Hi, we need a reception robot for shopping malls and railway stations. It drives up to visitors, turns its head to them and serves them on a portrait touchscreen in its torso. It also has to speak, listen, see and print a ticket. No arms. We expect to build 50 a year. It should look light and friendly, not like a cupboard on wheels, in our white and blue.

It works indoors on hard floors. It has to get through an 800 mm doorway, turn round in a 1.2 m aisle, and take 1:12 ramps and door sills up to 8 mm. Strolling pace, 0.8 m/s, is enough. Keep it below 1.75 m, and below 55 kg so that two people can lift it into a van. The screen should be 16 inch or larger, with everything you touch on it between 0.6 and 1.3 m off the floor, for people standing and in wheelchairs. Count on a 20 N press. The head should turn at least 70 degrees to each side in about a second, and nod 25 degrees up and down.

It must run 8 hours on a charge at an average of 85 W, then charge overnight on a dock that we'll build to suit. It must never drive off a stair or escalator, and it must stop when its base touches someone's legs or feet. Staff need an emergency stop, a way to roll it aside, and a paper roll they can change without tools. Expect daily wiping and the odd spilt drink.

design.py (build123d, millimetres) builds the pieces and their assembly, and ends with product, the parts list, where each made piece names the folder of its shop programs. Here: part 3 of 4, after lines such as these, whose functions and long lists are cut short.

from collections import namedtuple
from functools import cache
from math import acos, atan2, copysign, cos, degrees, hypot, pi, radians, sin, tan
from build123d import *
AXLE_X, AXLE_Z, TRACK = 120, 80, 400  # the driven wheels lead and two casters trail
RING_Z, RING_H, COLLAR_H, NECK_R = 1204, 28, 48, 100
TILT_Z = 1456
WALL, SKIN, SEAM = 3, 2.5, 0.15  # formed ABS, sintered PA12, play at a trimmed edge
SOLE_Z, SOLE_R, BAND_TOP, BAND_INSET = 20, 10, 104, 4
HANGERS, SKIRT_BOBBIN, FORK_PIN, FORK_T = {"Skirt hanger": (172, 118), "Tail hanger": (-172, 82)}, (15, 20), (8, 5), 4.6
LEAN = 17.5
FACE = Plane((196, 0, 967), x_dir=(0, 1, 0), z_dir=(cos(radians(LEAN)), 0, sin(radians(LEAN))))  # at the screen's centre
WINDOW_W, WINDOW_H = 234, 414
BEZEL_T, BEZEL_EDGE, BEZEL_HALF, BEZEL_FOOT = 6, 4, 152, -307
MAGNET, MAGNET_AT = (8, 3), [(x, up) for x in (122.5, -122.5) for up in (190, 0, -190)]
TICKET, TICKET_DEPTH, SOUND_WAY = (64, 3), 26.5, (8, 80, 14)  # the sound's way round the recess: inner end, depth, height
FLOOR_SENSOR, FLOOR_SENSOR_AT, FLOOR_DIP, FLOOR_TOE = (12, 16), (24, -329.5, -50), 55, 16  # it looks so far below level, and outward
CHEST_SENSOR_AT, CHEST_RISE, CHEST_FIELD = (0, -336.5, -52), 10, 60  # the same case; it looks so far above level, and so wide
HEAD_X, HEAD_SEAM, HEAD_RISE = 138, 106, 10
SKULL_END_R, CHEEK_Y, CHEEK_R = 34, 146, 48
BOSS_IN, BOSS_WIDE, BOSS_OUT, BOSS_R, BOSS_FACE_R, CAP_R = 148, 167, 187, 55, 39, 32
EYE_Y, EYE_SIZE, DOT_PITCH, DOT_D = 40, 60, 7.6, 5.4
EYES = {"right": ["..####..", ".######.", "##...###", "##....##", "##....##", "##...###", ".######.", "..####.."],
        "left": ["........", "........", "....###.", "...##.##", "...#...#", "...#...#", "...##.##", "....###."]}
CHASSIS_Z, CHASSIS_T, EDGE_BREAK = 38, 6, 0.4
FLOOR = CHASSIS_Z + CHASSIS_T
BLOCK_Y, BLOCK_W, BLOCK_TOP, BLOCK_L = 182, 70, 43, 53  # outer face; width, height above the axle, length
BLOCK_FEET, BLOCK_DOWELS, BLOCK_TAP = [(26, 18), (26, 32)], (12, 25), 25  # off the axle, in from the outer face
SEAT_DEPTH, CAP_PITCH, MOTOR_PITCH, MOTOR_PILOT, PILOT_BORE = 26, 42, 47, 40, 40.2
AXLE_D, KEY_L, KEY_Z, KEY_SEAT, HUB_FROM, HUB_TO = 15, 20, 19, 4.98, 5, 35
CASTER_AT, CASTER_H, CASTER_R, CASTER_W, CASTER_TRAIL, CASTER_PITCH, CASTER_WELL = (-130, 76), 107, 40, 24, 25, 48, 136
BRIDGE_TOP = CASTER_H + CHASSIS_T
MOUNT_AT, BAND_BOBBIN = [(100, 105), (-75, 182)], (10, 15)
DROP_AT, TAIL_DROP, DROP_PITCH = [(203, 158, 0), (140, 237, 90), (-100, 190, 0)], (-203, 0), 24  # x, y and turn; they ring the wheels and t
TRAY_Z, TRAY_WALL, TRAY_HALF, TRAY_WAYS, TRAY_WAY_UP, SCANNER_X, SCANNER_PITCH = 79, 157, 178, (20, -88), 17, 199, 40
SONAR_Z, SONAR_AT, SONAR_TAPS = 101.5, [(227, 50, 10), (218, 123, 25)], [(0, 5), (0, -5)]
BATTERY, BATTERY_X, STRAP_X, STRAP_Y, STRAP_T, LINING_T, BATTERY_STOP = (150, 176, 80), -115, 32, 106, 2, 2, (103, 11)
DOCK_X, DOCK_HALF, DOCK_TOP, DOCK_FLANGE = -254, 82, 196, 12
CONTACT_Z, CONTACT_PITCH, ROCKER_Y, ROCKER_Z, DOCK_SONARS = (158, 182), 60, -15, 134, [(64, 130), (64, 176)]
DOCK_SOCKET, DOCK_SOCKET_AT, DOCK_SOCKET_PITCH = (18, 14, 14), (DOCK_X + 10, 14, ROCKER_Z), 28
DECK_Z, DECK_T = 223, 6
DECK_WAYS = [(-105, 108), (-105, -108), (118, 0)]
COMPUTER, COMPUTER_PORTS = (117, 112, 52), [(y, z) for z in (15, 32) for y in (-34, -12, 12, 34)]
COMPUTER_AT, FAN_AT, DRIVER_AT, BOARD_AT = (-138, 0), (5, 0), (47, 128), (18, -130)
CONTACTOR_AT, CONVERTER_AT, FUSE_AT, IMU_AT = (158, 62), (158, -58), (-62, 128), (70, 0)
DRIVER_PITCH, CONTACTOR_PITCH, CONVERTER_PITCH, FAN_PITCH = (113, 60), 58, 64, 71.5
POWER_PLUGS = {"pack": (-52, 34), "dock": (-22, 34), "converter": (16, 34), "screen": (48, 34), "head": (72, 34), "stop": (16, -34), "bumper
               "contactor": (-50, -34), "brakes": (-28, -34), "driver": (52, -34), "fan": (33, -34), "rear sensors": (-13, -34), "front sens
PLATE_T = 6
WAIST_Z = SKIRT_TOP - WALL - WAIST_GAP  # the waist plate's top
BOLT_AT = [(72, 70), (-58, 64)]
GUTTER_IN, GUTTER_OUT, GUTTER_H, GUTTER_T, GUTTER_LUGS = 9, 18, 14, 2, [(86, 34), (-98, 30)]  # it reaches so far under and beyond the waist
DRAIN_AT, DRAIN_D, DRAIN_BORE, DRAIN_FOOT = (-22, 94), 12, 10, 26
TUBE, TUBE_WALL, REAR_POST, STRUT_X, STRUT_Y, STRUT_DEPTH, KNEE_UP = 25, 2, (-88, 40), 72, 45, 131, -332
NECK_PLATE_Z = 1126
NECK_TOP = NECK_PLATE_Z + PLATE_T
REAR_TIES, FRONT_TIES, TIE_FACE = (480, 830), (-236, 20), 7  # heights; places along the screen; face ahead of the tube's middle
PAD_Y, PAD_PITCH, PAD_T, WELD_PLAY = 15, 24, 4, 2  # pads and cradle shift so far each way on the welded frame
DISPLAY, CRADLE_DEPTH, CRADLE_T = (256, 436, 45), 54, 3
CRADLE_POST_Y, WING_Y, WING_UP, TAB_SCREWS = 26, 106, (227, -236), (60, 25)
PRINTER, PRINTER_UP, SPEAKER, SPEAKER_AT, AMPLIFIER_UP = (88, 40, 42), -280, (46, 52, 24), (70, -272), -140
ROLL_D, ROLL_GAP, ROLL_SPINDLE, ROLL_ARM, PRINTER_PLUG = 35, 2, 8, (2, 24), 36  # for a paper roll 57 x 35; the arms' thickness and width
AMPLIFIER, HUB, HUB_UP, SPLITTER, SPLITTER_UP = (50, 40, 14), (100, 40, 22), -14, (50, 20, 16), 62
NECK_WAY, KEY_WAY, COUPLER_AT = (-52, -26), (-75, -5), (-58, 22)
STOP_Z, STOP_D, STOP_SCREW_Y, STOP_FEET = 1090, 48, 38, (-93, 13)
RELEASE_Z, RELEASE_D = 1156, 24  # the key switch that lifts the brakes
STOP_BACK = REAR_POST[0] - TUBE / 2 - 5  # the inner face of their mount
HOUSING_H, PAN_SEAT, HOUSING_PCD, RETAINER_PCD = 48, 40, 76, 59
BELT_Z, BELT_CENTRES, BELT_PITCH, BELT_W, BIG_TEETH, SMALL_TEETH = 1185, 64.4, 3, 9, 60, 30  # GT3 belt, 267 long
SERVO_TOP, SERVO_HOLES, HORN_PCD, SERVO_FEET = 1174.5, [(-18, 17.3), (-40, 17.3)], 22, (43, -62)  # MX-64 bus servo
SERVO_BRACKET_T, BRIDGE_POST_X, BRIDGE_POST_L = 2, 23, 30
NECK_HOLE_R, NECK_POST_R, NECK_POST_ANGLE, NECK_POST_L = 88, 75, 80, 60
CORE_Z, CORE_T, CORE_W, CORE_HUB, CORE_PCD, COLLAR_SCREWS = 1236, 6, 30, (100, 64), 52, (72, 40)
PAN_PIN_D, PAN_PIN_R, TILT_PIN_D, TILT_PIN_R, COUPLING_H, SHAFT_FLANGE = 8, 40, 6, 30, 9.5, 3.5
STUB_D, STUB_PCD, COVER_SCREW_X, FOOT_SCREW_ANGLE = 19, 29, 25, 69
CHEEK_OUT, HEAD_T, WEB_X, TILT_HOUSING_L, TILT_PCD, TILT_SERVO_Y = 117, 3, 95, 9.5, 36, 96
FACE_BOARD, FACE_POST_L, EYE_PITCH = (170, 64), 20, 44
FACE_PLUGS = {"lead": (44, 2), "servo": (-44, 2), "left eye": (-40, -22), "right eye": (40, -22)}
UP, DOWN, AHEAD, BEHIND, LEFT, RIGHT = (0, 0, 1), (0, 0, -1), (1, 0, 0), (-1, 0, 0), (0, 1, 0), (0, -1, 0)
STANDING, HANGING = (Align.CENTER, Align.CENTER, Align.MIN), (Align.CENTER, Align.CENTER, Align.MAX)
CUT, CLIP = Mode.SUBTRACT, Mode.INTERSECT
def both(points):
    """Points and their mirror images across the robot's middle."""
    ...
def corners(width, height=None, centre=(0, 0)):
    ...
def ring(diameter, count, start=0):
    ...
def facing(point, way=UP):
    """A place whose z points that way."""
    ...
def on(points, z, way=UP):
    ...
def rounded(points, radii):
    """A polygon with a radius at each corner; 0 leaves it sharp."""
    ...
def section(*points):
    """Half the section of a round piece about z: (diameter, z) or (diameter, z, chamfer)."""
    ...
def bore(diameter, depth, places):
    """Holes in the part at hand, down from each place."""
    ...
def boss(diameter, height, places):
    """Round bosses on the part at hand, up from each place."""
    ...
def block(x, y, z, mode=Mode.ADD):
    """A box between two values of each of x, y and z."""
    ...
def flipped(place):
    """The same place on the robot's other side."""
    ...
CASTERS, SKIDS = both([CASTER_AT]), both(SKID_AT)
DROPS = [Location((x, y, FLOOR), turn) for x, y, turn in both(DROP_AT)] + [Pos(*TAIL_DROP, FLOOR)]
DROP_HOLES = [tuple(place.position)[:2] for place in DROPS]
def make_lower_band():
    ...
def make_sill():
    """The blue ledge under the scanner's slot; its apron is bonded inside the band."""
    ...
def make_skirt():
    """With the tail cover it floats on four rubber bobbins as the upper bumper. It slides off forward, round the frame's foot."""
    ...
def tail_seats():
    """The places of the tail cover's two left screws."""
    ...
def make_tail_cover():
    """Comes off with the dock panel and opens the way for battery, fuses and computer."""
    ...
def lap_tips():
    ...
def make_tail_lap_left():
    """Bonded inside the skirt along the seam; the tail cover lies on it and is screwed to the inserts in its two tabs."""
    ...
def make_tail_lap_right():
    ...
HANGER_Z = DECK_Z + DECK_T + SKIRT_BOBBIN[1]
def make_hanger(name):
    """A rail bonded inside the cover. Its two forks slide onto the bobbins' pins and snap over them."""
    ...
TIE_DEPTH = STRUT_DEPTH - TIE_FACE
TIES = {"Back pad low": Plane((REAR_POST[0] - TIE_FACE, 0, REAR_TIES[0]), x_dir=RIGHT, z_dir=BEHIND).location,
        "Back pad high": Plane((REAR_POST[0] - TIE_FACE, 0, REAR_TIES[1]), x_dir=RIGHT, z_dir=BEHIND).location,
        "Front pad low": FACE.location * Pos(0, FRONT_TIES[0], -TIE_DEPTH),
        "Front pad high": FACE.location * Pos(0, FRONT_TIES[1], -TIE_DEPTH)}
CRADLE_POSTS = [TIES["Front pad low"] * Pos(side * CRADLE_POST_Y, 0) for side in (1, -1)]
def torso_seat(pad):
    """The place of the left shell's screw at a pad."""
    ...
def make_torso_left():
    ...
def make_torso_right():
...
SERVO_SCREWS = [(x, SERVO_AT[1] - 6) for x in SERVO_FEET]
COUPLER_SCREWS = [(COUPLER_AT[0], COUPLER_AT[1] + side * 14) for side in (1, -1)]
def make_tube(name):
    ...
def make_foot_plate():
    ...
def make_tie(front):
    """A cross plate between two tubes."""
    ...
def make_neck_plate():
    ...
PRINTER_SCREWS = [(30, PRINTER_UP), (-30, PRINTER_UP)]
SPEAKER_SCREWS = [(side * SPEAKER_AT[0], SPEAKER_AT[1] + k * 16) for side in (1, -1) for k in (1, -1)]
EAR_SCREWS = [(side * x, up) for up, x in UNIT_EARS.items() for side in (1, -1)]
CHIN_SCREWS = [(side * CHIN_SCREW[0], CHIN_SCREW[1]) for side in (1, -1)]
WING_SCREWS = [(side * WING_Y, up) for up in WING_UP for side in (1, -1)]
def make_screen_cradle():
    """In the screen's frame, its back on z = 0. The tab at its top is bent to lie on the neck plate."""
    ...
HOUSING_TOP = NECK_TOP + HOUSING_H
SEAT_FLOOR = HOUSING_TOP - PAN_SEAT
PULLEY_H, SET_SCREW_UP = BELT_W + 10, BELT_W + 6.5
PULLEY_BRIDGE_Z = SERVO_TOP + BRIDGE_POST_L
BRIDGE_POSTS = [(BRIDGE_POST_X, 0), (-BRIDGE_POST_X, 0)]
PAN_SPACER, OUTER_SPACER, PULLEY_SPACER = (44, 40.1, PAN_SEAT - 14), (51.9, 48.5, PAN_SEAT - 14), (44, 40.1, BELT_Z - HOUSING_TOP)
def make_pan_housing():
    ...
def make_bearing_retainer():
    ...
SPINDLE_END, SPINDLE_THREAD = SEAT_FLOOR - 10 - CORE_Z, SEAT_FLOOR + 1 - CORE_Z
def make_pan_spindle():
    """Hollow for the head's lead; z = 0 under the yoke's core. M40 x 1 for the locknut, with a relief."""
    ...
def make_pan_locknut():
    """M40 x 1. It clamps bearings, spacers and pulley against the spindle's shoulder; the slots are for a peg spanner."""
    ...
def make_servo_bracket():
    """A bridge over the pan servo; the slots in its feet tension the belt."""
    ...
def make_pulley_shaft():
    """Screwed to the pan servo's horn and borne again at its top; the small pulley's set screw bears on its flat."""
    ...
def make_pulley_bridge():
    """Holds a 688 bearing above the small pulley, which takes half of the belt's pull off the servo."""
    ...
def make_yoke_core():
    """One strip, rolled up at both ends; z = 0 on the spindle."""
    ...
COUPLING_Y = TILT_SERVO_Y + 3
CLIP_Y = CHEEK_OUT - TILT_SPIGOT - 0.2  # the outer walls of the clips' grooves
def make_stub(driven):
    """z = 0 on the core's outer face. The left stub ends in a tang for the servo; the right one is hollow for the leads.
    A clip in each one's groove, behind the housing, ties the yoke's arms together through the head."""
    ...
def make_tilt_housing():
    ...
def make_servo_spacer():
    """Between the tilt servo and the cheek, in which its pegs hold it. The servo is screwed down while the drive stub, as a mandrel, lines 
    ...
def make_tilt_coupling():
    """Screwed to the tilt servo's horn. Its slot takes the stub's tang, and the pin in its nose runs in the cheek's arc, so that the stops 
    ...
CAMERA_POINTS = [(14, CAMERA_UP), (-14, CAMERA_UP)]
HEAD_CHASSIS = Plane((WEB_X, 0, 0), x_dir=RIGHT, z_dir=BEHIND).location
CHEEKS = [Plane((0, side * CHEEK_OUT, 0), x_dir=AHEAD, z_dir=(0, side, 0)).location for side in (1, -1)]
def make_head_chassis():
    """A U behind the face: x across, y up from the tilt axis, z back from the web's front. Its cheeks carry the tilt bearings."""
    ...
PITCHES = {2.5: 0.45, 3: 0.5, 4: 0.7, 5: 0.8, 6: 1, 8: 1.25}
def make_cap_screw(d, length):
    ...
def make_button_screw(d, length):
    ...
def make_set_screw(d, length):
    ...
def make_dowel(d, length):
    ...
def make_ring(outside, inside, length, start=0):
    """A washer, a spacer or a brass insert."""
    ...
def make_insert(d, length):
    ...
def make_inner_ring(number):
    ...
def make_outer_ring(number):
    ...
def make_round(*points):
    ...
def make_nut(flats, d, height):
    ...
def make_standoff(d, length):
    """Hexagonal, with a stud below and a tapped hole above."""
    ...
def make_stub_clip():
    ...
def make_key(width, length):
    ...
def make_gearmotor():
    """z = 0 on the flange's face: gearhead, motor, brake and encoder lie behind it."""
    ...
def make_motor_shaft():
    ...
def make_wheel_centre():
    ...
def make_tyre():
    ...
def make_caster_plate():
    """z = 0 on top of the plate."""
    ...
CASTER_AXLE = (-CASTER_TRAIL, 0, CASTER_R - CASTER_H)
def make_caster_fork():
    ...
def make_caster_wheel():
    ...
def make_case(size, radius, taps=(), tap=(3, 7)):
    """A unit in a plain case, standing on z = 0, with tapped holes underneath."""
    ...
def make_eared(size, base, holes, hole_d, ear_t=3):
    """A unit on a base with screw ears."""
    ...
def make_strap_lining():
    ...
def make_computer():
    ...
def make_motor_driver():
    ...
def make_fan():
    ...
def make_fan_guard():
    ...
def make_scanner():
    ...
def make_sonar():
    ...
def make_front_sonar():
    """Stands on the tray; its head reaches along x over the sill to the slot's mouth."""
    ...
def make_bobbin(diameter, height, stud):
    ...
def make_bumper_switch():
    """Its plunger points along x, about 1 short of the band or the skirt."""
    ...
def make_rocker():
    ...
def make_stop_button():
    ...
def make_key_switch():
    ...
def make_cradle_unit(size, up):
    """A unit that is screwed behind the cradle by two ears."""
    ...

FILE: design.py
@cache
def make_touchscreen():
    """In the screen's frame; the glass stands flush in the bezel's window."""
    with BuildPart() as part:
        extrude(rounded(corners(WINDOW_W - 0.6, WINDOW_H - 0.6), 2.5), amount=BEZEL_T + 1, dir=DOWN)
        block((-DISPLAY[0] / 2, DISPLAY[0] / 2), (-DISPLAY[1] / 2, DISPLAY[1] / 2), (-BEZEL_T - 20, -BEZEL_T))
        block((-100, 100), (-180, 180), (-BEZEL_T - DISPLAY[2], -BEZEL_T - 19))
        bore(4, 9, on(corners(100), -BEZEL_T - DISPLAY[2], DOWN))
    return part.part


@cache
def make_printer():
    """A kiosk module. Its case holds the mechanism with its cutter, 83 x 35 x 27, and the ticket leaves by the lower face.
    The roll's spindle is laid into the two arms from the front; with the roll out, the cradle's lower screws are in reach between them."""
    depth, roll = CRADLE_DEPTH - CRADLE_T - TICKET_DEPTH, PRINTER[1] / 2 + ROLL_GAP + ROLL_D / 2
    with BuildPart() as part:
        add(make_case(PRINTER, 3, ((30, 0), (-30, 0))))
        block((-30, 30), (-PRINTER[1] / 2, 6 - PRINTER[1] / 2), (depth - 1, depth + 1), CUT)
        for side in (1, -1):
            with BuildSketch(Plane.YZ.offset(side * PRINTER[0] / 2)):
                with Locations((0, depth)):
                    RectangleRounded(roll + ROLL_ARM[1] / 2, ROLL_ARM[1], 3, align=(Align.MIN, Align.CENTER))
                with Locations((roll, depth + ROLL_ARM[1] / 2)):
                    SlotCenterToCenter(ROLL_ARM[1], ROLL_SPINDLE, rotation=90, mode=CUT)
            extrude(amount=-side * ROLL_ARM[0])
    return part.part


@cache
def make_speaker():
    with BuildPart() as part:
        add(make_case(SPEAKER, 5, ((0, 16), (0, -16))))
        revolve(section((0, 24), (38, 24), (14, 19), (0, 19)), Axis.Z, mode=CUT)
    return part.part


@cache
def make_servo():
    """z = 0 on the face under the horn; the body reaches back along x."""
    with BuildPart() as part:
        extrude(rounded(corners(61, 40.2, (-17.5, 0)), 4), amount=41, dir=DOWN)
        bore(10.1, 6, [Pos()])
        bore(2.5, 7, on(both(SERVO_HOLES), 0))
    return part.part


@cache
def make_servo_horn():
    with BuildPart() as part:
        revolve(section((0, -5.9), (10, -5.9), (10, 0.3), (28, 0.3), (28, 3), (0, 3)), Axis.Z)
        bore(2.5, 3, on(ring(HORN_PCD, 4, 45), 3))
    return part.part


def pulley_tips(teeth):
    return teeth * BELT_PITCH / pi - 0.76


@cache
def make_pulley(teeth, inside, hub):
    tips, face = pulley_tips(teeth), BELT_W + 1
    with BuildPart() as part:
        revolve(section((inside, 0, 0.3), (tips + 4, 0), (tips + 4, 1), (tips, 1), (tips, face + 1), (tips + 4, face + 1), (tips + 4, face + 2), (hub, face + 2), (hub, PULLEY_H, 0.5),
                        (inside, PULLEY_H, 0.3)), Axis.Z)
        bore(1.7, face, on(ring(tips - 0.6, teeth), face + 1))
        bore(4, (hub - inside) / 2 + 1, [facing((hub / 2, 0, SET_SCREW_UP), AHEAD)])
    return part.part


@cache
def make_belt():
    def loop(grow):
        big, small = pulley_tips(BIG_TEETH) / 2 + grow, pulley_tips(SMALL_TEETH) / 2 + grow
        turn = acos((big - small) / BELT_CENTRES)
        with BuildSketch() as shape:
            Circle(big)
            with Locations(SERVO_AT):
                Circle(small)
            Polygon(*[(side * r * sin(turn), y - r * cos(turn)) for side, r, y in ((1, big, 0), (-1, big, 0), (-1, small, SERVO_AT[1]), (1, small, SERVO_AT[1]))], align=None)
        return shape.sketch

    with BuildPart() as part:
        extrude(loop(1.3) - loop(0.02), amount=BELT_W)
    return part.part


def dots(side):
    """The dots of an eye that are lit."""
    return [((column - 3.5) * DOT_PITCH, (3.5 - row) * DOT_PITCH) for row, line in enumerate(EYES[side]) for column, dot in enumerate(line) if dot == "#"]


EYE_DEPTH = MASK_X - WEB_X - FACE_POST_L - 1.6


@cache
def make_eye_matrix():
    """z = 0 on the face board; 8 x 8 wells."""
    with BuildPart() as part:
        block((-EYE_SIZE / 2, EYE_SIZE / 2), (-EYE_SIZE / 2, EYE_SIZE / 2), (EYE_DEPTH - 9, EYE_DEPTH))
        posts = [(k * EYE_PITCH / 2, k * EYE_PITCH / 2) for k in (1, -1)]
        boss(6, EYE_DEPTH - 8, on(posts, 0))
        bore(3, 7, on(posts, 0, DOWN))
        block((-EYE_SIZE / 2 + 0.5, EYE_SIZE / 2 - 0.5), (-EYE_SIZE / 2 + 0.5, EYE_SIZE / 2 - 0.5), (EYE_DEPTH - 3, EYE_DEPTH - 2), CUT)
        with Locations((0, 0, EYE_DEPTH)):
            with GridLocations(DOT_PITCH, DOT_PITCH, 8, 8):
                Cylinder(DOT_D / 2, 2.5, align=HANGING, mode=CUT)
    return part.part


@cache
def make_eye_dots(side):
    with BuildPart() as part:
        pairs = [(Vector(a), Vector(b)) for a in dots(side) for b in dots(side) if a < b and hypot(a[0] - b[0], a[1] - b[1]) < 1.1 * DOT_PITCH]
        with Locations(*[Location((a + b) / 2 + Vector(0, 0, EYE_DEPTH - 2.5), (b - a).get_angle(Vector(AHEAD))) for a, b in pairs]):
            Box(DOT_PITCH - 3, 1, 0.6)
        boss(DOT_D, 3, on(dots(side), EYE_DEPTH - 3))
    return part.part


@cache
def make_camera():
    with BuildPart() as part:
        extrude(rounded(corners(36, 26), 2), amount=1.6)
        revolve(section((0, 1), (14, 1), (14, 15), (9, 15), (9, 22), (0, 22)), Axis.Z)
        bore(3.2, 2, on([(x, 0) for x, _ in CAMERA_POINTS], 2))
    return part.part


# ================================================================ the list of pieces
PIECES, PLACES = {}, {}
WHITE, BLUE, DEEP_BLUE = "#f2f2f2", "#1f9bc8", "#1f7593"
# material and finish
WHITE_ABS, WHITE_PA, BLUE_PA = ("ABS", f"{WHITE} plastic"), ("PA12", f"{WHITE} paint"), ("PA12", f"{BLUE} paint")
RAW_PA, BLACK_PA = ("PA12", "grey plastic"), ("PA12", "black plastic")
STEEL_SHEET, STEEL_BAR = ("mild steel S235", "zinc steel"), ("steel C45", "blackened steel")
ALU_SHEET, ALU = ("aluminium 5052-H32", "aluminium"), ("aluminium 6061-T6", "aluminium")


def enter(name, shape, places, entry):
    PIECES[name], PLACES[name] = entry, places
    return [place * shape for place in places]


def made(name, shape, places, stuff, **more):
    return enter(name, shape, places, {"folder": name.lower().replace(" ", "_"), "material": stuff[0], "finish": stuff[1], **more})


def bought(name, title, shape, places, finish=None, grams=None, **more):
    return enter(name, shape, places, {"bought": title, **{k: v for k, v in (("finish", finish), ("grams", grams)) if v}, **more})


def cap_screws(name, d, length, places):
    return bought(name, f"ISO4762 M{d}x{length}", make_cap_screw(d, length), places)


def button_screws(name, d, length, places):
    return bought(name, f"ISO7380 M{d}x{length}", make_button_screw(d, length), places)


def inserts(name, d, length, places):
    return bought(name, f"INSERT M{d}x{length}", make_insert(d, length), places)


def bobbins(name, size, stud, places, grams):
    threads = [thread(4, (0, 0, 0), (0, 0, 5)), thread(4, (0, 0, size[1]), (0, 0, size[1] + stud), True)]
    return bought(name, f"rubber bobbin {size[0]} x {size[1]}, M4 x {stud} stud and M4 thread", make_bobbin(*size, stud), places, "black rubber", grams, threads=threads)


def thread(d, start, end, male=False, pitch=None):
    return {"male": male, "d": d, "pitch": pitch or PITCHES[d], "from": list(start), "to": list(end)}


def tapped(d, points, start, end):
    return [thread(d, (x, y, start), (x, y, end)) for x, y in points]

def standoffs(name, d, length, places):
    threads = [thread(d, (0, 0, 0), (0, 0, -d - 2), True), thread(d, (0, 0, length), (0, 0, length - min(2.5 * d, length - 1)))]
    return bought(name, f"hexagon standoff M{d}x{length}, male and female", make_standoff(d, length), places, "zinc steel", threads=threads)


def each(homes, *places):
    return [home * place for home in homes for place in places]


def copies(*names):
    """Every copy of these pieces; a name with its number is that one copy."""
    return [copy for name in names for copy in ([f"{name}-{k + 1}" for k in range(len(PLACES[name]))] if name in PLACES else [name])]


def half(side, *names):
    """The first or the second half of the copies of these pieces: left or right, front or rear."""
    return [copy for name in names for copy in copies(name)[side * len(PLACES[name]) // 2:(side + 1) * len(PLACES[name]) // 2]]


def way_of(copy):
    name, _, number = copy.rpartition("-")
    return [round(c, 4) + 0.0 for c in PLACES[name][int(number) - 1].z_axis.direction]


def put(names, way=None, travel=60):
    """Steps of the order, one for each direction; unless told, a copy comes along its own z."""
    steps = {}
    for copy in copies(*[names] if isinstance(names, str) else names):
        steps.setdefault(tuple(way or way_of(copy)), []).append(copy)
    return [{"put": group, "from": list(direction), "travel": travel} for direction, group in steps.items()]


def group(name, *steps):
    return [{"group": name, "steps": sum(steps, [])}]


def joined(first, second, how):
    """Joins each copy of the first to its share of the second."""
    a, b = (copies(*[n] if isinstance(n, str) else n) for n in (first, second))
    return [[copy, b[k * len(b) // len(a)], how] for k, copy in enumerate(a)]


Via = namedtuple("Via", "point way body", defaults=(None, "base"))  # a place on a cable's way; at an end, way leads out of the socket


def lead(d, colour, *route):
    """A cable through places, which may be plain points on the base."""
    route = [via if isinstance(via, Via) else Via(via) for via in route]
    spots = [Vector(via.point) for via in route]
    ways = [Vector(route[0].way)]
    for before, spot, after, via in zip(spots, spots[1:], spots[2:], route[1:]):
        way = (spot - before) / (spot - before).length ** 2 + (after - spot) / (after - spot).length ** 2
        ways.append(Vector(via.way) * copysign(1, way.dot(Vector(via.way))) if via.way else way)
    ways.append(-Vector(route[-1].way))
    return {"d": d, "finish": f"{colour} rubber",
            "through": [[via.body, [round(c, 1) for c in spot], [round(c, 3) + 0.0 for c in way.normalized()]] for via, spot, way in zip(route, spots, ways)]}


def pair(cable):
    """A cable and its mirror image on the right."""
    return [cable, {**cable, "through": [[body, [x, -y, z], [i, -j, k]] for body, (x, y, z), (i, j, k) in cable["through"]]}]


def terminal(unit, x, y, z, way=UP):
    """On a unit that stands on the deck."""
    return Via((unit[0] + x, unit[1] + y, DECK_Z + DECK_T + z), way)


def pack(side, z):
    """On the pack's side, behind the straps."""
    return Via((BATTERY_X - 2 * STRAP_X, side * BATTERY[1] / 2, BATTERY_Z + z), (0, side, 0))


def plug(name, pin=0):
    return terminal(BOARD_AT, POWER_PLUGS[name][0] + pin, POWER_PLUGS[name][1], 18)


def port(k):
    y, z = COMPUTER_PORTS[k]
    return terminal(COMPUTER_AT, COMPUTER[0] / 2 - 4, y, z, AHEAD)


def grommet(k, x, y):
    """Through the deck, so far off a grommet's middle."""
    return Via((DECK_WAYS[k][0] + x, DECK_WAYS[k][1] + y, DECK_Z + DECK_T / 2), UP)


def motor(y, radius, way=UP):
    """On a gearmotor's side."""
    return Via(tuple(Vector(AXLE_X, y, AXLE_Z) + Vector(way) * radius), way)


def socket(place, x, y, z, way):
    """On a small unit, given in its own frame."""
    return Via(tuple((place * Pos(x, y, z)).position), tuple((place * facing((0, 0, 0), way)).z_axis.direction))


def switch(place, y):
    return socket(place, -6, y, 6, BEHIND)


def switch_top(place, y):
    return socket(place, -3, y, 10, UP)


def drop_sensor(k, x, z, way):
    return socket(DROPS[k], x, 0, z, way)


def dock_socket(x, y, z, way):
    return Via(tuple(Vector(DOCK_SOCKET_AT) + Vector(x, y, z)), way)


def rear_sonar(k, side, way):
    """On the side of its case."""
    y, z = DOCK_SONARS[k]
    return Via(tuple(Vector(DOCK_X + 16, side * y, z) + Vector(way) * 8), way)


def cradle_unit(size, up, across, side):
    """On the upper or the lower edge of a unit behind the cradle."""
    return behind_screen(across, up + side * size[1] / 2, CRADLE_DEPTH + size[2] / 2 + 1, FACE.y_dir * side)


def hub(across, side=-1):
    return cradle_unit(HUB, HUB_UP, across, side)


def splitter(across, side=-1):
    return cradle_unit(SPLITTER, SPLITTER_UP, across, side)


def printer(side):
    """On its upper face, between the roll and an arm."""
    return behind_screen(side * PRINTER_PLUG, PRINTER_UP + PRINTER[1] / 2, 38)


def coupler(x):
    return Via((COUPLER_AT[0] + x, COUPLER_AT[1], NECK_PLATE_Z - 14), DOWN)


def behind_screen(across, up, depth, way=FACE.y_dir):
    return Via(FACE.from_local_coords((across, up, -depth)), tuple(way))


def front_limb(y):
    """Tied behind the front ties."""
    return [behind_screen(y, up, STRUT_DEPTH + 10) for up in (FRONT_TIES[0], FRONT_TIES[1] + 40)]


def rear_limb(y):
    """Tied between the rear posts."""
    return [Via((REAR_POST[0] + 6, y, z), UP) for z in (620, 960)]


def carried(body, *points):
    return [Via(point, None, body) for point in points]


def spindle(x):
    """Free to twist in the spindle's bore."""
    return [Via((x, 0, CORE_Z + SPINDLE_END), UP), Via((x, 0, CORE_Z - 6), UP, "yoke")]


def stub(x):
    """From under the right cap, round into the hollow stub and on into the head."""
    bend, y = 14, 4.8 - BOSS_OUT
    turn = [Via((x, y + bend * (1 - cos(a)), TILT_Z - bend * (1 - sin(a))), (0, sin(a), cos(a)), "yoke") for a in (0, pi / 4, pi / 2)]
    return [Via((x, y + 7, TILT_Z - bend - 20), (0, -1, 2), "yoke"), *turn, Via((x, -CHEEK_OUT, TILT_Z), LEFT, "head")]


def face_plug(name):
    x, y = FACE_PLUGS[name]
    return Via((WEB_X + FACE_POST_L - 6, -x, TILT_Z + HEAD_RISE + y), BEHIND, "head")


if __name__ == "__main__":
    here, head = [Location()], Pos(0, 0, TILT_Z)
    drives = [Plane((AXLE_X, side * BLOCK_Y, AXLE_Z), x_dir=(-side, 0, 0), z_dir=(0, side, 0)).location for side in (1, -1)]
    casters = on(CASTERS, CASTER_H)
    deck, screen, cradle = DECK_Z + DECK_T, FACE.location, FACE.location * Pos(0, 0, CRADLE_T - CRADLE_DEPTH)
    behind_cradle = cradle * Pos(0, 0, -CRADLE_T)
    arms = [head, head * Rot(0, 0, 180)]
    pivots = [head * Plane((0, side * CORE_OUT, 0), x_dir=(-side, 0, 0), z_dir=(0, side, 0)).location for side in (1, -1)]
    cheeks = each([head], *CHEEKS)
    pan_servo, tilt_servo = Pos(*SERVO_AT, SERVO_TOP), cheeks[0] * Pos(0, 0, TILT_SERVO_Y - CHEEK_OUT)
    coupling = pivots[0] * Pos(0, 0, COUPLING_Y - CORE_OUT)
    pulley, pulley_bridge = Location((*SERVO_AT, BELT_Z), -90), Pos(*SERVO_AT, PULLEY_BRIDGE_Z)
    pad_screws = each(TIES.values(), Pos(0, PAD_PITCH / 2, PAD_T), Pos(0, -PAD_PITCH / 2, PAD_T))
    front = head * Plane((0, 0, HEAD_RISE), x_dir=LEFT, z_dir=AHEAD).location  # across the face, z forward from the tilt axis
    board_x = WEB_X + FACE_POST_L + 1.6
    eyes = [front * Pos(side * EYE_Y, 0, board_x) for side in (1, -1)]
    sensor = make_round((0, 0), (FLOOR_SENSOR[0], 0, 0.5), (FLOOR_SENSOR[0], -FLOOR_SENSOR[1]), (0, -FLOOR_SENSOR[1]))
    rear_sonars = [facing((DOCK_X, side * y, z), BEHIND) for y, z in DOCK_SONARS for side in (1, -1)]
    wings = [behind_cradle * Location((x, up, 0), 180 * (x < 0)) for x, up in WING_SCREWS]
    torso_screws = [turn(torso_seat(pad)) for pad in TIES for turn in (Location, flipped)]
    back_screws = [back_seat(), flipped(back_seat())]
    ears = [facing((BATTERY_X - BATTERY[0] / 2, side * BATTERY_STOP[0], BATTERY_Z + BATTERY_STOP[1]), BEHIND) for side in (1, -1)]
    straps = on([(BATTERY_X + side * STRAP_X, 0) for side in (1, -1)], BATTERY_Z + BATTERY[2] + LINING_T)
    stop_button, release = facing((panel_x(), 0, STOP_Z), BEHIND), facing((panel_x(RELEASE_Z, RELEASE_D), 0, RELEASE_Z), BEHIND)
    waist = WAIST_Z - PLATE_T
    over, unit = Rot(180, 0, 0), "dark grey plastic"
    gearmotor = "brushless motor 24 V 60 W with planetary gearhead 25:1, keyed shaft 12, spring-applied brake 0.12 N m and 500 line encoder"
    caster = "swivel plate caster 80 mm, ball bearings, 60 kg"
    wheel = "drive wheel 160 x 30, polyurethane on aluminium, keyed bore 15"
    servo = "bus servo MX-64, 12 V, 200:1, 12 bit absolute encoder"
    matrix = "addressable RGB dot matrix 8 x 8, 60 mm, 5 V 3 W"

    assembly = Compound(children=[
        *made("Chassis plate", make_chassis_plate(), [Pos(0, 0, CHASSIS_Z)], STEEL_SHEET),  # Chassis plate
        *made("Bearing block", make_bearing_block(), drives, ALU),  # Bearing block
        *bought("Block dowel", "ISO2338 5x14", make_dowel(5, 14), each(drives, *[facing((s * BLOCK_DOWELS[0], BLOCK_FOOT + 8, -BLOCK_DOWELS[1]), RIGHT) for s in (1, -1)])),  # Block dowel
        *cap_screws("Block screw", 6, 16, on(BLOCK_SCREWS, CHASSIS_Z, DOWN)),  # Block screw
        *made("Axle", make_axle(), drives, STEEL_BAR),  # Axle
        *bought("Wheel bearing inner", "BEARING 6002", make_inner_ring(6002), each(drives, Pos(0, 0, -SEAT_DEPTH), Pos(0, 0, -9))),  # Wheel bearing inner
        *bought("Wheel bearing outer", "BEARING 6002", make_outer_ring(6002), each(drives, Pos(0, 0, -SEAT_DEPTH), Pos(0, 0, -9))),  # Wheel bearing outer
        *made("Axle spacer", make_spacer(*AXLE_SPACER), each(drives, Pos(0, 0, 9 - SEAT_DEPTH)), STEEL_BAR),  # Axle spacer
        *made("Wheel spacer", make_spacer(*WHEEL_SPACER), drives, STEEL_BAR),  # Wheel spacer
        *made("Bearing cap", make_bearing_cap(), drives, STEEL_SHEET),  # Bearing cap
        *button_screws("Bearing cap screw", 4, 10, each(drives, *on(corners(CAP_PITCH), 3))),  # Bearing cap screw
        *bought("Gearmotor", gearmotor, make_gearmotor(), each(drives, Pos(0, 0, -BLOCK_L)), "dark grey paint", 1450),  # Gearmotor
        *bought("Gearmotor shaft", gearmotor, make_motor_shaft(), each(drives, Pos(0, 0, -BLOCK_L)), "steel", 28),  # Gearmotor shaft
        *cap_screws("Gearmotor screw", 5, 16, each(drives, *on(corners(MOTOR_PITCH), -BLOCK_L - 8, DOWN))),  # Gearmotor screw
        *bought("Wheel key", f"parallel key DIN 6885 A 5x5x{KEY_L}", make_key(5, KEY_L), each(drives, Plane((0, AXLE_D / 2 - 3, KEY_Z), x_dir=UP, z_dir=LEFT).location), "steel"),  # Wheel key
        *bought("Wheel centre", wheel, make_wheel_centre(), drives, "black paint", 400),  # Wheel centre
        *bought("Tyre", wheel, make_tyre(), drives, "dark grey rubber", 190, material="TPU"),  # Tyre
        *bought("Wheel washer", "large washer ISO 7094 for M6", make_ring(22, 6.6, 2), each(drives, Pos(0, 0, HUB_TO)), "zinc steel"),  # Wheel washer
        *cap_screws("Wheel screw", 6, 16, each(drives, Pos(0, 0, HUB_TO + 2))),  # Wheel screw
        *made("Bridge pillar", make_post(CASTER_H), on(PILLARS, FLOOR), ALU),  # Bridge pillar
        *cap_screws("Pillar screw", 6, 16, on(PILLARS, CHASSIS_Z, DOWN)),  # Pillar screw
        *made("Caster bridge", make_caster_bridge(), [Pos(0, 0, CASTER_H)], STEEL_SHEET),  # Caster bridge
        *cap_screws("Bridge screw", 6, 16, on(PILLARS, BRIDGE_TOP)),  # Bridge screw
        *bought("Caster plate", caster, make_caster_plate(), casters, "zinc steel", 110),  # Caster plate
        *bought("Caster fork", caster, make_caster_fork(), casters, "zinc steel", 130),  # Caster fork
        *bought("Caster wheel", caster, make_caster_wheel(), each(casters, facing(CASTER_AXLE, LEFT)), "grey rubber", 130, material="TPU"),  # Caster wheel
        *cap_screws("Caster screw", 5, 8, on(CASTER_SCREWS, CASTER_H - 2.5, DOWN)),  # Caster screw
        *made("Skid", make_skid(), on(SKIDS, CHASSIS_Z), ("acetal (POM)", "black plastic")),  # Skid
        *cap_screws("Skid screw", 5, 16, on(SKIDS, FLOOR)),  # Skid screw
        *bought("Drop sensor", "laser distance sensor 5 V", make_eared((14, 16, 12), (14, 32), tuple(both([(0, DROP_PITCH / 2)])), 3.2), DROPS, "black plastic", 8),  # Drop sensor
        *button_screws("Drop sensor screw", 3, 8, on(DROP_SCREWS, FLOOR + 3)),  # Drop sensor screw
        *bought("Bumper switch", "plunger microswitch 24 V 3 A, normally closed, 10 mm overtravel", make_bumper_switch(), BUMPERS + SKIRT_BUMPERS, "black plastic", 9),  # Bumper switch
        *cap_screws("Bumper switch screw", 3, 16, on(BUMPER_SCREWS, FLOOR + 10) + on(SKIRT_BUMPER_SCREWS, deck + 10)),  # Bumper switch screw
        *bobbins("Band mount", BAND_BOBBIN, 6, on(both(MOUNT_AT), SOLE_Z + WALL), 5),  # Band mount
        *made("Lower band", make_lower_band(), here, ("ABS", f"{DEEP_BLUE} plastic")),  # Lower band
        *made("Sill", make_sill(), here, ("PA12", f"{DEEP_BLUE} paint")),  # Sill
        *bought("Band washer", "ISO7089 M4", make_ring(9, 4.3, 0.8), on(both(MOUNT_AT), SOLE_Z, DOWN)),  # Band washer
        *button_screws("Band screw", 4, 8, on(both(MOUNT_AT), SOLE_Z - 0.8, DOWN)),  # Band screw
        *made("Scanner tray", make_scanner_tray(), [Pos(0, 0, TRAY_Z)], ("aluminium 5052-H32", "black paint")),  # Scanner tray
        *bought("Tray grommet", "rubber grommet for a 12 hole", make_round((8, -2), (15, -2), (15, 0), (12, 0), (12, 2), (16, 2), (16, 4), (8, 4)),
                [facing((TRAY_WALL, y, TRAY_Z + TRAY_WAY_UP), AHEAD) for y in TRAY_WAYS] + on(DROP_HOLES[:2], TRAY_Z), "black rubber", material="rubber"),  # Tray grommet
        *standoffs("Tray spacer", 4, TRAY_Z - FLOOR, on(TRAY_SCREWS, FLOOR)),  # Tray spacer
        *button_screws("Tray screw", 4, 8, on(TRAY_SCREWS, TRAY_Z + 2)),  # Tray screw
        *bought("Scanner", "laser scanner 360 degrees 12 m, USB 5 V 2 W", make_scanner(), [Pos(SCANNER_X, 0, TRAY_Z + 2)], "black plastic", 190, threads=tapped(3, corners(SCANNER_PITCH), 0, 5)),  # Scanner
        *button_screws("Scanner screw", 3, 6, on(SCANNER_SCREWS, TRAY_Z, DOWN)),  # Scanner screw
        *bought("Front sonar", "ultrasonic sensor 5 V with a 14 mm head on an angled case", make_front_sonar(), SONARS, "black plastic", 12, threads=tapped(3, SONAR_TAPS, 0, 6)),  # Front sonar
        *button_screws("Front sonar screw", 3, 6, on(SONAR_SCREWS, TRAY_Z, DOWN)),  # Front sonar screw
        *bought("Sonar", "ultrasonic sensor M16, 5 V", make_sonar(), rear_sonars, "black plastic", 12, threads=[thread(16, (0, 0, 0), (0, 0, -20), True, 1.5)]),  # Sonar
        *bought("Sonar nut", "ISO4035 M16x1.5", make_nut(24, 16, 8), each(rear_sonars, Pos(0, 0, -3) * over)),  # Sonar nut
        *made("Dock panel", make_dock_panel(), here, BLACK_PA),  # Dock panel
        *made("Charging strip", make_charging_strip(), [Plane((DOCK_X, 0, z), x_dir=RIGHT, z_dir=BEHIND).location for z in CONTACT_Z], ("brass C260", "nickel")),  # Charging strip
        *cap_screws("Strip screw", 4, 8, [facing((DOCK_X + 3, s * CONTACT_PITCH / 2, z), AHEAD) for z in CONTACT_Z for s in (1, -1)]),  # Strip screw
        *bought("Main switch", "SWITCH rocker", make_rocker(), [Plane((DOCK_X, ROCKER_Y, ROCKER_Z), x_dir=RIGHT, z_dir=BEHIND).location]),  # Main switch
        *inserts("Dock insert", 3, 5, DOCK_SOCKET_SCREWS),  # Dock insert
        *bought("Dock socket", "keyed latching socket, 8 poles, 9 A", make_eared(DOCK_SOCKET, (DOCK_SOCKET_PITCH + 8, DOCK_SOCKET[1]), ((DOCK_SOCKET_PITCH / 2, 0), (-DOCK_SOCKET_PITCH / 2, 0)), 3.4),
                [Plane(DOCK_SOCKET_AT, x_dir=UP, z_dir=AHEAD).location], "white plastic", 8),  # Dock socket
        *button_screws("Dock socket screw", 3, 8, each(DOCK_SOCKET_SCREWS, Pos(0, 0, 3))),  # Dock socket screw
        *made("Battery tray", make_battery_tray(), [Pos(BATTERY_X, 0, BRIDGE_TOP)], STEEL_SHEET),  # Battery tray
        *bought("Tray nut", "CLINCH M4", make_round((4, -0.9), (5.4, -0.9), (5.4, 0), (7.9, 0), (7.9, 2), (4, 2)), each(ears, Pos(0, 0, -2) * over)),  # Tray nut
        *bought("Battery", "lithium-ion pack 25.2 V 30 Ah with protection board and thermistor", make_case(BATTERY, 6), [Pos(BATTERY_X, 0, BATTERY_Z)], "#2a5db0 plastic", 3700),  # Battery
        *bought("Battery pad", "self-adhesive foam strip 150 x 15 x 6", make_case((15, 150, 6), 1), [Plane((BATTERY_X + BATTERY[0] / 2 + 4, 0, BATTERY_Z + 14), x_dir=UP, z_dir=BEHIND).location], "black foam", material="foam"),  # Battery pad
        *made("Battery stop", make_battery_stop(), [Plane((BATTERY_X - BATTERY[0] / 2, 0, BATTERY_Z + BATTERY_STOP[1]), x_dir=RIGHT, z_dir=BEHIND).location], STEEL_SHEET),  # Battery stop
        *cap_screws("Battery stop screw", 4, 8, each(ears, Pos(0, 0, 3))),  # Battery stop screw
        *made("Battery strap", make_battery_strap(), straps, STEEL_SHEET),  # Battery strap
        *bought("Strap lining", "self-adhesive felt strip 20 x 2", make_strap_lining(), straps, "grey felt", material="felt"),  # Strap lining
        *cap_screws("Strap screw", 4, 8, on(STRAP_SCREWS, BATTERY_Z + STRAP_T)),  # Strap screw
        *made("Deck post", make_post(DECK_Z), on(DECK_POSTS, FLOOR), ALU),  # Deck post
        *cap_screws("Deck post screw", 6, 16, on(DECK_POSTS, CHASSIS_Z, DOWN)),  # Deck post screw
        *standoffs("Front standoff", 6, DECK_Z - AXLE_Z - BLOCK_TOP, on(FRONT_STANDOFFS, AXLE_Z + BLOCK_TOP)),  # Front standoff
        *standoffs("Rear standoff", 6, DECK_Z - BRIDGE_TOP, on(REAR_STANDOFFS, BRIDGE_TOP)),  # Rear standoff
        *made("Deck", make_deck(), [Pos(0, 0, DECK_Z)], ALU_SHEET),  # Deck
        *cap_screws("Deck screw", 6, 16, on(DECK_FEET, deck)),  # Deck screw
        *bought("Grommet", "rubber grommet for a 30 hole", make_round((25, -2), (33, -2), (33, 0), (30, 0), (30, DECK_T), (36, DECK_T), (36, DECK_T + 2), (25, DECK_T + 2)), on(DECK_WAYS, DECK_Z), "black rubber", material="rubber"),  # Grommet
        *bought("Computer", "mini computer 19 V 30 W with wireless network", make_computer(), on([COMPUTER_AT], deck), unit, 620, threads=tapped(4, corners(75), 0, 8)),  # Computer
        *cap_screws("Computer screw", 4, 12, on(corners(75, centre=COMPUTER_AT), DECK_Z, DOWN)),  # Computer screw
        *bought("Fan", "fan 80 mm 24 V 2 W", make_fan(), on([FAN_AT], deck), "black plastic", 85),  # Fan
        *bought("Fan guard", "wire finger guard for an 80 mm fan", make_fan_guard(), on([FAN_AT], deck + 25), "zinc steel"),  # Fan guard
        *cap_screws("Fan screw", 4, 35, on(corners(FAN_PITCH, centre=FAN_AT), deck + 26.6)),  # Fan screw
        *bought("Motor driver", "dual brushless motor driver 24 V, 2 x 20 A, with encoder inputs, separate logic supply and safe torque off input", make_motor_driver(), on([DRIVER_AT], deck), "aluminium", 320),  # Motor driver
        *bought("Contactor", "DC contactor 24 V 50 A with a mirror contact", make_eared((40, 44, 52), (44, 70), tuple(both([(0, CONTACTOR_PITCH / 2)])), 4.5), on([CONTACTOR_AT], deck), unit, 180),  # Contactor
        *bought("Converter", "DC converter 24 V to 19 V 5 A", make_eared((70, 50, 30), (74, 76), tuple(both([(0, CONVERTER_PITCH / 2)])), 4.5), on([CONVERTER_AT], deck), "aluminium", 240),  # Converter
        *cap_screws("Unit screw", 4, 8, on(DECK_SCREWS, deck + 3)),  # Unit screw
        *bought("Fuse holder", "blade fuse holder with 30 A fuse", make_eared((30, 20, 22), (54, 20), ((22, 0), (-22, 0)), 3.4), on([FUSE_AT], deck), "black plastic", 30),  # Fuse holder
        *bought("Inertial unit", "inertial sensor module, USB 5 V", make_eared((20, 22, 10), (20, 40), ((0, 16), (0, -16)), 3.4), on([IMU_AT], deck), "red plastic", 12),  # Inertial unit
        *button_screws("Small unit screw", 3, 8, on(SMALL_DECK_SCREWS, deck + 3)),  # Small unit screw
        *standoffs("Board post", 3, 10, on(BOARD_POSTS, deck)),  # Board post
        *made("Power board", make_power_board(), on([BOARD_AT], deck + 10), ("FR4", "green plastic")),  # Power board
        *button_screws("Board screw", 3, 6, on(BOARD_POSTS, deck + 11.6)),  # Board screw
        *made("Waist post", make_waist_post(), on(both(BOLT_AT), deck), ALU),  # Waist post
        *cap_screws("Waist post screw", 8, 20, on(both(BOLT_AT), DECK_Z, DOWN)),  # Waist post screw
        *made("Waist plate", make_waist_plate(), [Pos(0, 0, waist)], ALU),  # Waist plate
        *made("Gutter", make_gutter(), [Pos(0, 0, waist)], RAW_PA),  # Gutter
        *button_screws("Gutter screw", 4, 8, on(both(GUTTER_LUGS), waist - 3, DOWN)),  # Gutter screw
        *bought("Drain pipe", f"rigid PVC pipe {DRAIN_D} x 1", make_ring(DRAIN_D, DRAIN_BORE, waist - GUTTER_H - DRAIN_FOOT), on([DRAIN_AT], DRAIN_FOOT), "grey plastic", material="PVC"),  # Drain pipe
        *made("Skirt", make_skirt(), here, WHITE_ABS),  # Skirt
        *bobbins("Skirt mount", SKIRT_BOBBIN, 6, on(SKIRT_MOUNTS, HANGER_Z, DOWN), 10),  # Skirt mount
        *bought("Fork pin", "plain spacer 8 x 4.3 x 5", make_ring(FORK_PIN[0], 4.3, FORK_PIN[1]), on(SKIRT_MOUNTS, HANGER_Z), "aluminium"),  # Fork pin
        *bought("Fork washer", "large washer ISO 7093 for M4", make_ring(12, 4.3, 1), on(SKIRT_MOUNTS, HANGER_Z + FORK_PIN[1]), "zinc steel"),  # Fork washer
        *button_screws("Fork screw", 4, 10, on(SKIRT_MOUNTS, HANGER_Z + FORK_PIN[1] + 1)),  # Fork screw
        *made("Skirt hanger", make_hanger("Skirt hanger"), here, RAW_PA),  # Skirt hanger
        *made("Tail hanger", make_hanger("Tail hanger"), here, RAW_PA),  # Tail hanger
        *made("Tail lap left", make_tail_lap_left(), here, RAW_PA),  # Tail lap left
        *made("Tail lap right", make_tail_lap_right(), here, RAW_PA),  # Tail lap right
        *inserts("Tail insert", 4, 8, [turn(place) for turn in (Location, flipped) for place in lap_tips()]),  # Tail insert
        *made("Tail cover", make_tail_cover(), here, WHITE_ABS),  # Tail cover
        *button_screws("Tail screw", 4, 10, [turn(place) * Pos(0, 0, 0.1) for turn in (Location, flipped) for place in tail_seats()]),  # Tail screw
        *made("Foot plate", make_foot_plate(), [Pos(0, 0, WAIST_Z)], ALU),  # Foot plate
        *made("Rear post", make_tube("Rear post"), on(both([REAR_POST]), FOOT_TOP), ALU),  # Rear post
        *made("Lower strut", make_tube("Lower strut"), [Location((STRUT_X, s * STRUT_Y, FOOT_TOP), (0, STRUT_LEAN, 0)) for s in (1, -1)], ALU),  # Lower strut
        *made("Upper strut", make_tube("Upper strut"), [Location((KNEE[0], s * STRUT_Y, KNEE[1]), (0, -LEAN, 0)) for s in (1, -1)], ALU),  # Upper strut
        *made("Rear tie", make_tie(False), each(list(TIES.values())[:2], Pos(0, 0, -PLATE_T)), ALU),  # Rear tie
        *made("Front tie", make_tie(True), each(list(TIES.values())[2:], Pos(0, 0, -PLATE_T)), ALU),  # Front tie
        *made("Neck plate", make_neck_plate(), [Pos(0, 0, NECK_PLATE_Z)], ALU),  # Neck plate
        *cap_screws("Frame bolt", 8, 25, on(both(BOLT_AT), FOOT_TOP)),  # Frame bolt
        *made("Back pad low", make_pad("Back pad low"), [TIES["Back pad low"]], RAW_PA),  # Back pad low
        *made("Back pad high", make_pad("Back pad high"), [TIES["Back pad high"]], RAW_PA),  # Back pad high
        *made("Front pad low", make_pad("Front pad low"), [TIES["Front pad low"]], RAW_PA),  # Front pad low
        *made("Front pad high", make_pad("Front pad high"), [TIES["Front pad high"]], RAW_PA),  # Front pad high
        *bought("Pad washer", "heavy washer DIN 7349 for M4", make_ring(12, 4.3, 1.6), pad_screws, "zinc steel"),  # Pad washer
        *button_screws("Pad screw", 4, 12, each(pad_screws, Pos(0, 0, 1.6))),  # Pad screw
        *inserts("Pad insert", 4, 8, [turn(pad_tip(pad)) for pad in TIES for turn in (Location, flipped)]),  # Pad insert
        *made("Torso left", make_torso_left(), here, WHITE_ABS),  # Torso left
        *made("Torso right", make_torso_right(), here, WHITE_ABS),  # Torso right
        *made("Opening liner", make_opening_liner(), here, WHITE_ABS),  # Opening liner
        *button_screws("Torso screw", 4, 10, torso_screws),  # Torso screw
        *standoffs("Cradle post", 5, TIE_DEPTH - CRADLE_DEPTH, CRADLE_POSTS),  # Cradle post
        *made("Screen cradle", make_screen_cradle(), [behind_cradle], ALU_SHEET),  # Screen cradle
        *cap_screws("Cradle screw", 5, 10, [cradle * Pos(s * CRADLE_POST_Y, FRONT_TIES[0]) for s in (1, -1)] + on(both([TAB_SCREWS]), NECK_TOP + CRADLE_T)),  # Cradle screw
        *bought("Touchscreen", "open-frame capacitive touch monitor 18.5 inch in a steel case, 12 V 18 W", make_touchscreen(), [screen], "#1c1c1e plastic", 3900,
                material="galvanised steel DX51D", threads=tapped(4, corners(100), -BEZEL_T - DISPLAY[2], 9 - BEZEL_T - DISPLAY[2])),  # Touchscreen
        *button_screws("Touchscreen screw", 4, 10, each([behind_cradle], *on(corners(100), 0, DOWN))),  # Touchscreen screw
        *bought("Ticket printer", "thermal ticket printer 58 mm with cutter and roll holder, 12 V", make_printer(), [cradle * Pos(0, PRINTER_UP)], unit, 180, threads=tapped(3, [(30, 0), (-30, 0)], 0, 7)),  # Ticket printer
        *bought("Speaker", "boxed speaker 4 ohm 5 W", make_speaker(), each([cradle], *on([(s * SPEAKER_AT[0], SPEAKER_AT[1]) for s in (1, -1)], 0)), "black plastic", 70, threads=tapped(3, [(0, 16), (0, -16)], 0, 7)),  # Speaker
        *bought("Amplifier", "USB audio amplifier 12 V, 2 x 5 W", make_cradle_unit(AMPLIFIER, AMPLIFIER_UP), [behind_cradle * Pos(0, AMPLIFIER_UP) * over], unit, 45),  # Amplifier
        *bought("USB hub", "USB hub with 7 ports, supplied with 12 V, 5 W", make_cradle_unit(HUB, HUB_UP), [behind_cradle * Pos(0, HUB_UP) * over], unit, 110),  # USB hub
        *bought("Splitter", "distribution block 12 V 10 A, two poles, one inlet and four outlets", make_cradle_unit(SPLITTER, SPLITTER_UP), [behind_cradle * Pos(0, SPLITTER_UP) * over], "grey plastic", 25),  # Splitter
        *button_screws("Audio screw", 3, 8, each([behind_cradle], *on(PRINTER_SCREWS + SPEAKER_SCREWS, 0, DOWN))),  # Audio screw
        *cap_screws("Amplifier screw", 2.5, 6, each([behind_cradle], *on(EAR_SCREWS, -3.5, DOWN))),  # Amplifier screw

        *made("Stop mount", make_stop_mount(), here, ("PA12", "yellow paint")),  # Stop mount
        *cap_screws("Stop mount screw", 4, 10, on(both([STOP_FEET]), NECK_TOP + 4)),  # Stop mount screw
        *inserts("Stop mount insert", 4, 8, each(back_screws, Pos(0, 0, -WALL - 0.15))),  # Stop mount insert
        *bought("Stop button", "emergency stop button 22 mm, latching, two break contacts 24 V 3 A", make_stop_button(), [stop_button], "red plastic", 45, threads=[thread(22, (0, 0, 0), (0, 0, -14), True, 1)]),  # Stop button
        *bought("Stop button nut", "panel nut M22x1", make_nut(27, 22, 5), [stop_button * Pos(0, 0, -3) * over], "black plastic", 3, threads=[thread(22, (0, 0, 0), (0, 0, 5), pitch=1)]),  # Stop button nut
        *bought("Release switch", "key switch 16 mm with spring return, one changeover contact 24 V 3 A", make_key_switch(), [release], "chrome", 25, threads=[thread(16, (0, 0, 0), (0, 0, -20), True, 1)]),  # Release switch
        *bought("Release switch nut", "panel nut M16x1", make_nut(19, 16, 3), [Plane((STOP_BACK, 0, RELEASE_Z), x_dir=UP, z_dir=AHEAD).location], "zinc steel", 3, threads=[thread(16, (0, 0, 0), (0, 0, 3), pitch=1)]),  # Release switch nut
        *made("Saddle left", make_saddle_left(), [screen], WHITE_ABS),  # Saddle left
        *made("Saddle right", make_saddle_right(), [screen], WHITE_ABS),  # Saddle right
        *made("Edging front left", make_edging(True, True), [screen], BLUE_PA),  # Edging front left
        *made("Edging rear left", make_edging(False, True), [screen], BLUE_PA),  # Edging rear left
        *made("Edging front right", make_edging(True, False), [screen], BLUE_PA),  # Edging front right
        *made("Edging rear right", make_edging(False, False), [screen], BLUE_PA),  # Edging rear right
        *made("Chin", make_chin(), [screen], WHITE_PA),  # Chin
        *button_screws("Chin screw", 3, 8, each([cradle], *on(CHIN_SCREWS, 4))),  # Chin screw
        *bought("Floor sensor", "laser distance sensor 2 m, USB 5 V", sensor, each([screen], *floor_sensors()), "black plastic", 4),  # Floor sensor
        *bought("Chest sensor", f"laser distance sensor 3.5 m, 8 x 8 zones over {CHEST_FIELD} degrees, USB 5 V", sensor, [screen * CHEST_SENSOR], "black plastic", 4),  # Chest sensor
        *made("Saddle block", make_saddle_block(), wings, RAW_PA),  # Saddle block
        *inserts("Saddle insert", 4, 8, wings),  # Saddle insert
        *button_screws("Saddle screw", 4, 10, each(wings, Pos(0, 0, CRADLE_T)) + back_screws),  # Saddle screw
        *made("Bezel", make_bezel(), [screen], WHITE_ABS),  # Bezel
        *bought("Bezel magnet", "MAGNET 8x3", make_round((0, 0), (MAGNET[0], 0), MAGNET, (0, MAGNET[1])), each([screen], *on(MAGNET_AT, -BEZEL_T))),  # Bezel magnet
        *bought("Neck coupler", "USB coupler, socket to socket", make_eared((26, 18, 14), (26, 36), tuple(both([(0, 14)])), 3.4), [Location((*COUPLER_AT, NECK_PLATE_Z), (180, 0, 0))], "black plastic", 12),  # Neck coupler
        *button_screws("Neck coupler screw", 3, 8, on(COUPLER_SCREWS, NECK_PLATE_Z - 3, DOWN)),  # Neck coupler screw
        *bought("Neck grommet", "rubber grommet for a 10 hole", make_round((6, -1.5), (11, -1.5), (12, 0), (10, 0), (10, PLATE_T), (14, PLATE_T), (14, PLATE_T + 1.5), (6, PLATE_T + 1.5)),
                on([KEY_WAY], NECK_PLATE_Z), "black rubber", material="rubber"),  # Neck grommet
        *made("Pan housing", make_pan_housing(), [Pos(0, 0, NECK_TOP)], ALU),  # Pan housing
        *cap_screws("Pan housing screw", 4, 12, on(ring(HOUSING_PCD, 3), NECK_TOP + 6)),  # Pan housing screw
        *bought("Pan bearing inner", "ball bearing 6808 2RS, 40 x 52 x 7", make_inner_ring(6808), [Pos(0, 0, SEAT_FLOOR), Pos(0, 0, HOUSING_TOP - 7)], "steel", 14),  # Pan bearing inner
        *bought("Pan bearing outer", "ball bearing 6808 2RS, 40 x 52 x 7", make_outer_ring(6808), [Pos(0, 0, SEAT_FLOOR), Pos(0, 0, HOUSING_TOP - 7)], "steel", 19),  # Pan bearing outer
        *made("Pan spacer", make_spacer(*PAN_SPACER), [Pos(0, 0, SEAT_FLOOR + 7)], ALU),  # Pan spacer
        *made("Pan outer spacer", make_spacer(*OUTER_SPACER), [Pos(0, 0, SEAT_FLOOR + 7)], ALU),  # Pan outer spacer
        *made("Pulley spacer", make_spacer(*PULLEY_SPACER), [Pos(0, 0, HOUSING_TOP)], ALU),  # Pulley spacer
        *made("Bearing retainer", make_bearing_retainer(), [Pos(0, 0, HOUSING_TOP)], STEEL_SHEET),  # Bearing retainer
        *button_screws("Retainer screw", 3, 8, on(ring(RETAINER_PCD, 3, 60), HOUSING_TOP + 2)),  # Retainer screw
        *made("Pan spindle", make_pan_spindle(), [Pos(0, 0, CORE_Z)], ALU, threads=[thread(40, (0, 0, SPINDLE_END), (0, 0, SPINDLE_THREAD - 2), True, 1)]),  # Pan spindle
        *made("Pan locknut", make_pan_locknut(), [facing((0, 0, SEAT_FLOOR), DOWN)], STEEL_BAR, threads=[thread(40, (0, 0, 0), (0, 0, 8), pitch=1)]),  # Pan locknut
        *bought("Pan pulley", "GT3 pulley, 3 mm pitch, 60 teeth, bore 40", make_pulley(BIG_TEETH, 40.03, 52), [Pos(0, 0, BELT_Z)], "aluminium", threads=[thread(4, (26, 0, SET_SCREW_UP), (20, 0, SET_SCREW_UP))]),  # Pan pulley
        *bought("Servo pulley", "GT3 pulley, 3 mm pitch, 30 teeth, bore 8", make_pulley(SMALL_TEETH, 8.01, 20), [pulley], "aluminium", threads=[thread(4, (10, 0, SET_SCREW_UP), (4, 0, SET_SCREW_UP))]),  # Servo pulley
        *bought("Pulley set screw", "ISO4026 M4x6", make_set_screw(4, 6), [facing((26, 0, BELT_Z + SET_SCREW_UP), AHEAD), pulley * facing((9.5, 0, SET_SCREW_UP), AHEAD)]),  # Pulley set screw
        *bought("Pan belt", "toothed belt GT3, 3 mm pitch, 267 x 9", make_belt(), [Pos(0, 0, BELT_Z + 1.5)], "black rubber", material="rubber"),  # Pan belt
        *bought("Servo", servo, make_servo(), [pan_servo, tilt_servo], "black plastic", 128, threads=tapped(2.5, both(SERVO_HOLES), 0, -7)),  # Servo
        *bought("Servo horn", servo, make_servo_horn(), [pan_servo, tilt_servo], "aluminium", 7, threads=tapped(2.5, ring(HORN_PCD, 4, 45), 3, 0.3)),  # Servo horn
        *made("Servo bracket", make_servo_bracket(), [pan_servo], STEEL_SHEET),  # Servo bracket
        *cap_screws("Pan servo screw", 2.5, 8, each([pan_servo], *on(both(SERVO_HOLES), SERVO_BRACKET_T))),  # Pan servo screw
        *cap_screws("Servo bracket screw", 4, 8, on(SERVO_SCREWS, NECK_TOP + SERVO_BRACKET_T)),  # Servo bracket screw
        *made("Pulley shaft", make_pulley_shaft(), [pan_servo * Location((0, 0, 3), -90)], STEEL_BAR),  # Pulley shaft
        *cap_screws("Pulley shaft screw", 2.5, 6, each([pan_servo], *on(ring(HORN_PCD, 4, 45), 3 + SHAFT_FLANGE))),  # Pulley shaft screw
        *bought("Pulley post", f"STANDOFF M4x{BRIDGE_POST_L}", make_ring(7.1, 4, BRIDGE_POST_L), each([pan_servo], *on(BRIDGE_POSTS, 0))),  # Pulley post
        *made("Pulley bridge", make_pulley_bridge(), [pulley_bridge], ALU),  # Pulley bridge
        *bought("Pulley bearing inner", "BEARING 688", make_inner_ring(688), [pulley_bridge]),  # Pulley bearing inner
        *bought("Pulley bearing outer", "BEARING 688", make_outer_ring(688), [pulley_bridge]),  # Pulley bearing outer
        *button_screws("Pulley bridge screw", 4, 12, each([pulley_bridge], *on(BRIDGE_POSTS, 5))),  # Pulley bridge screw
        *standoffs("Neck post", 4, NECK_POST_L, on(NECK_POSTS, NECK_TOP)),  # Neck post
        *made("Neck seat", make_neck_seat(), here, WHITE_PA),  # Neck seat
        *made("Neck ring", make_neck_ring(), [Pos(0, 0, RING_Z)], BLUE_PA),  # Neck ring
        *cap_screws("Neck screw", 4, 25, on(NECK_POSTS, RING_Z + 6)),  # Neck screw
        *made("Yoke core", make_yoke_core(), [Pos(0, 0, CORE_Z)], ALU_SHEET),  # Yoke core
        *cap_screws("Yoke screw", 5, 12, on(ring(CORE_PCD, 4, 45), CORE_Z + CORE_T)),  # Yoke screw
        *bought("Pan stop pin", "ISO2338 8x16", make_dowel(PAN_PIN_D, 16), [facing((PAN_PIN_R, 0, CORE_Z + CORE_T), DOWN)]),  # Pan stop pin
        *made("Arm outer", make_arm_outer(), arms, WHITE_PA),  # Arm outer
        *made("Arm inner", make_arm_inner(), arms, WHITE_PA),  # Arm inner
        *inserts("Boss insert", 3, 5, each(arms, *each(COVER_SCREWS, Pos(0, 0, -3 - CORE_T)))),  # Boss insert
        *inserts("Arm insert", 3, 5, each(arms, FOOT_SCREW * Pos(0, 0, -CORE_T / 2 - 0.05))),  # Arm insert
        *cap_screws("Arm screw", 3, 16, each(arms, *COVER_SCREWS, FOOT_SCREW * Pos(0, 0, CORE_T / 2 + 4))),  # Arm screw
        *made("Collar", make_collar(), [Pos(0, 0, RING_Z + RING_H + 1)], WHITE_PA),  # Collar
        *cap_screws("Collar screw", 3, 8, on(corners(*COLLAR_SCREWS), CORE_Z + CORE_T + 3)),  # Collar screw
        *made("Drive stub", make_stub(True), pivots[:1], STEEL_BAR),  # Drive stub
        *made("Hollow stub", make_stub(False), pivots[1:], STEEL_BAR),  # Hollow stub
        *button_screws("Stub screw", 4, 10, each(pivots, *on(ring(STUB_PCD, 3, 90), 4))),  # Stub screw
        *bought("Stub clip", "crescent retaining clip for a 17 shaft", make_stub_clip(), each(pivots, Location((0, 0, CLIP_Y - CORE_OUT - 1.05), -90)), "blackened steel", flexible=True),  # Stub clip
        *made("Pivot cap", make_pivot_cap(), each(pivots, Pos(0, 0, BOSS_OUT - CORE_OUT)), BLUE_PA),  # Pivot cap
        *bought("Felt washer", "self-adhesive felt washer 40 x 21 x 2", make_ring(40, STUB_D + 2, BOSS_IN - CHEEK_Y - 0.2), each(pivots, Pos(0, 0, CHEEK_Y + 0.2 - CORE_OUT)), "white felt", material="felt"),  # Felt washer
        *made("Head chassis", make_head_chassis(), [head * HEAD_CHASSIS], ALU_SHEET),  # Head chassis
        *made("Tilt housing", make_tilt_housing(), cheeks, ALU),  # Tilt housing
        *button_screws("Tilt housing screw", 3, 14, each(cheeks, *on(ring(TILT_PCD, 3), TILT_HOUSING_L))),  # Tilt housing screw
        *bought("Tilt bearing inner", "BEARING 6803", make_inner_ring(6803), each(cheeks, Pos(0, 0, TILT_HOUSING_L - 5.5))),  # Tilt bearing inner
        *bought("Tilt bearing outer", "BEARING 6803", make_outer_ring(6803), each(cheeks, Pos(0, 0, TILT_HOUSING_L - 5.5))),  # Tilt bearing outer
        *made("Servo spacer", make_servo_spacer(), [tilt_servo], RAW_PA),  # Servo spacer
        *cap_screws("Tilt servo screw", 2.5, 25, each(cheeks[:1], *on(both(SERVO_HOLES), 0))),  # Tilt servo screw
        *made("Tilt coupling", make_tilt_coupling(), [coupling], ALU),  # Tilt coupling
        *cap_screws("Coupling screw", 2.5, 12, each([coupling], *on(ring(HORN_PCD, 4, 45), COUPLING_H))),  # Coupling screw
        *bought("Tilt stop pin", "ISO2338 6x20", make_dowel(TILT_PIN_D, 20), [coupling * Pos(-TILT_PIN_R, 0)]),  # Tilt stop pin
        *made("Head shell", make_head_shell(), [head], WHITE_PA),  # Head shell
        *inserts("Head insert", 3, 5, each([front], *on(SKULL_POINTS, WEB_X - HEAD_T))),  # Head insert
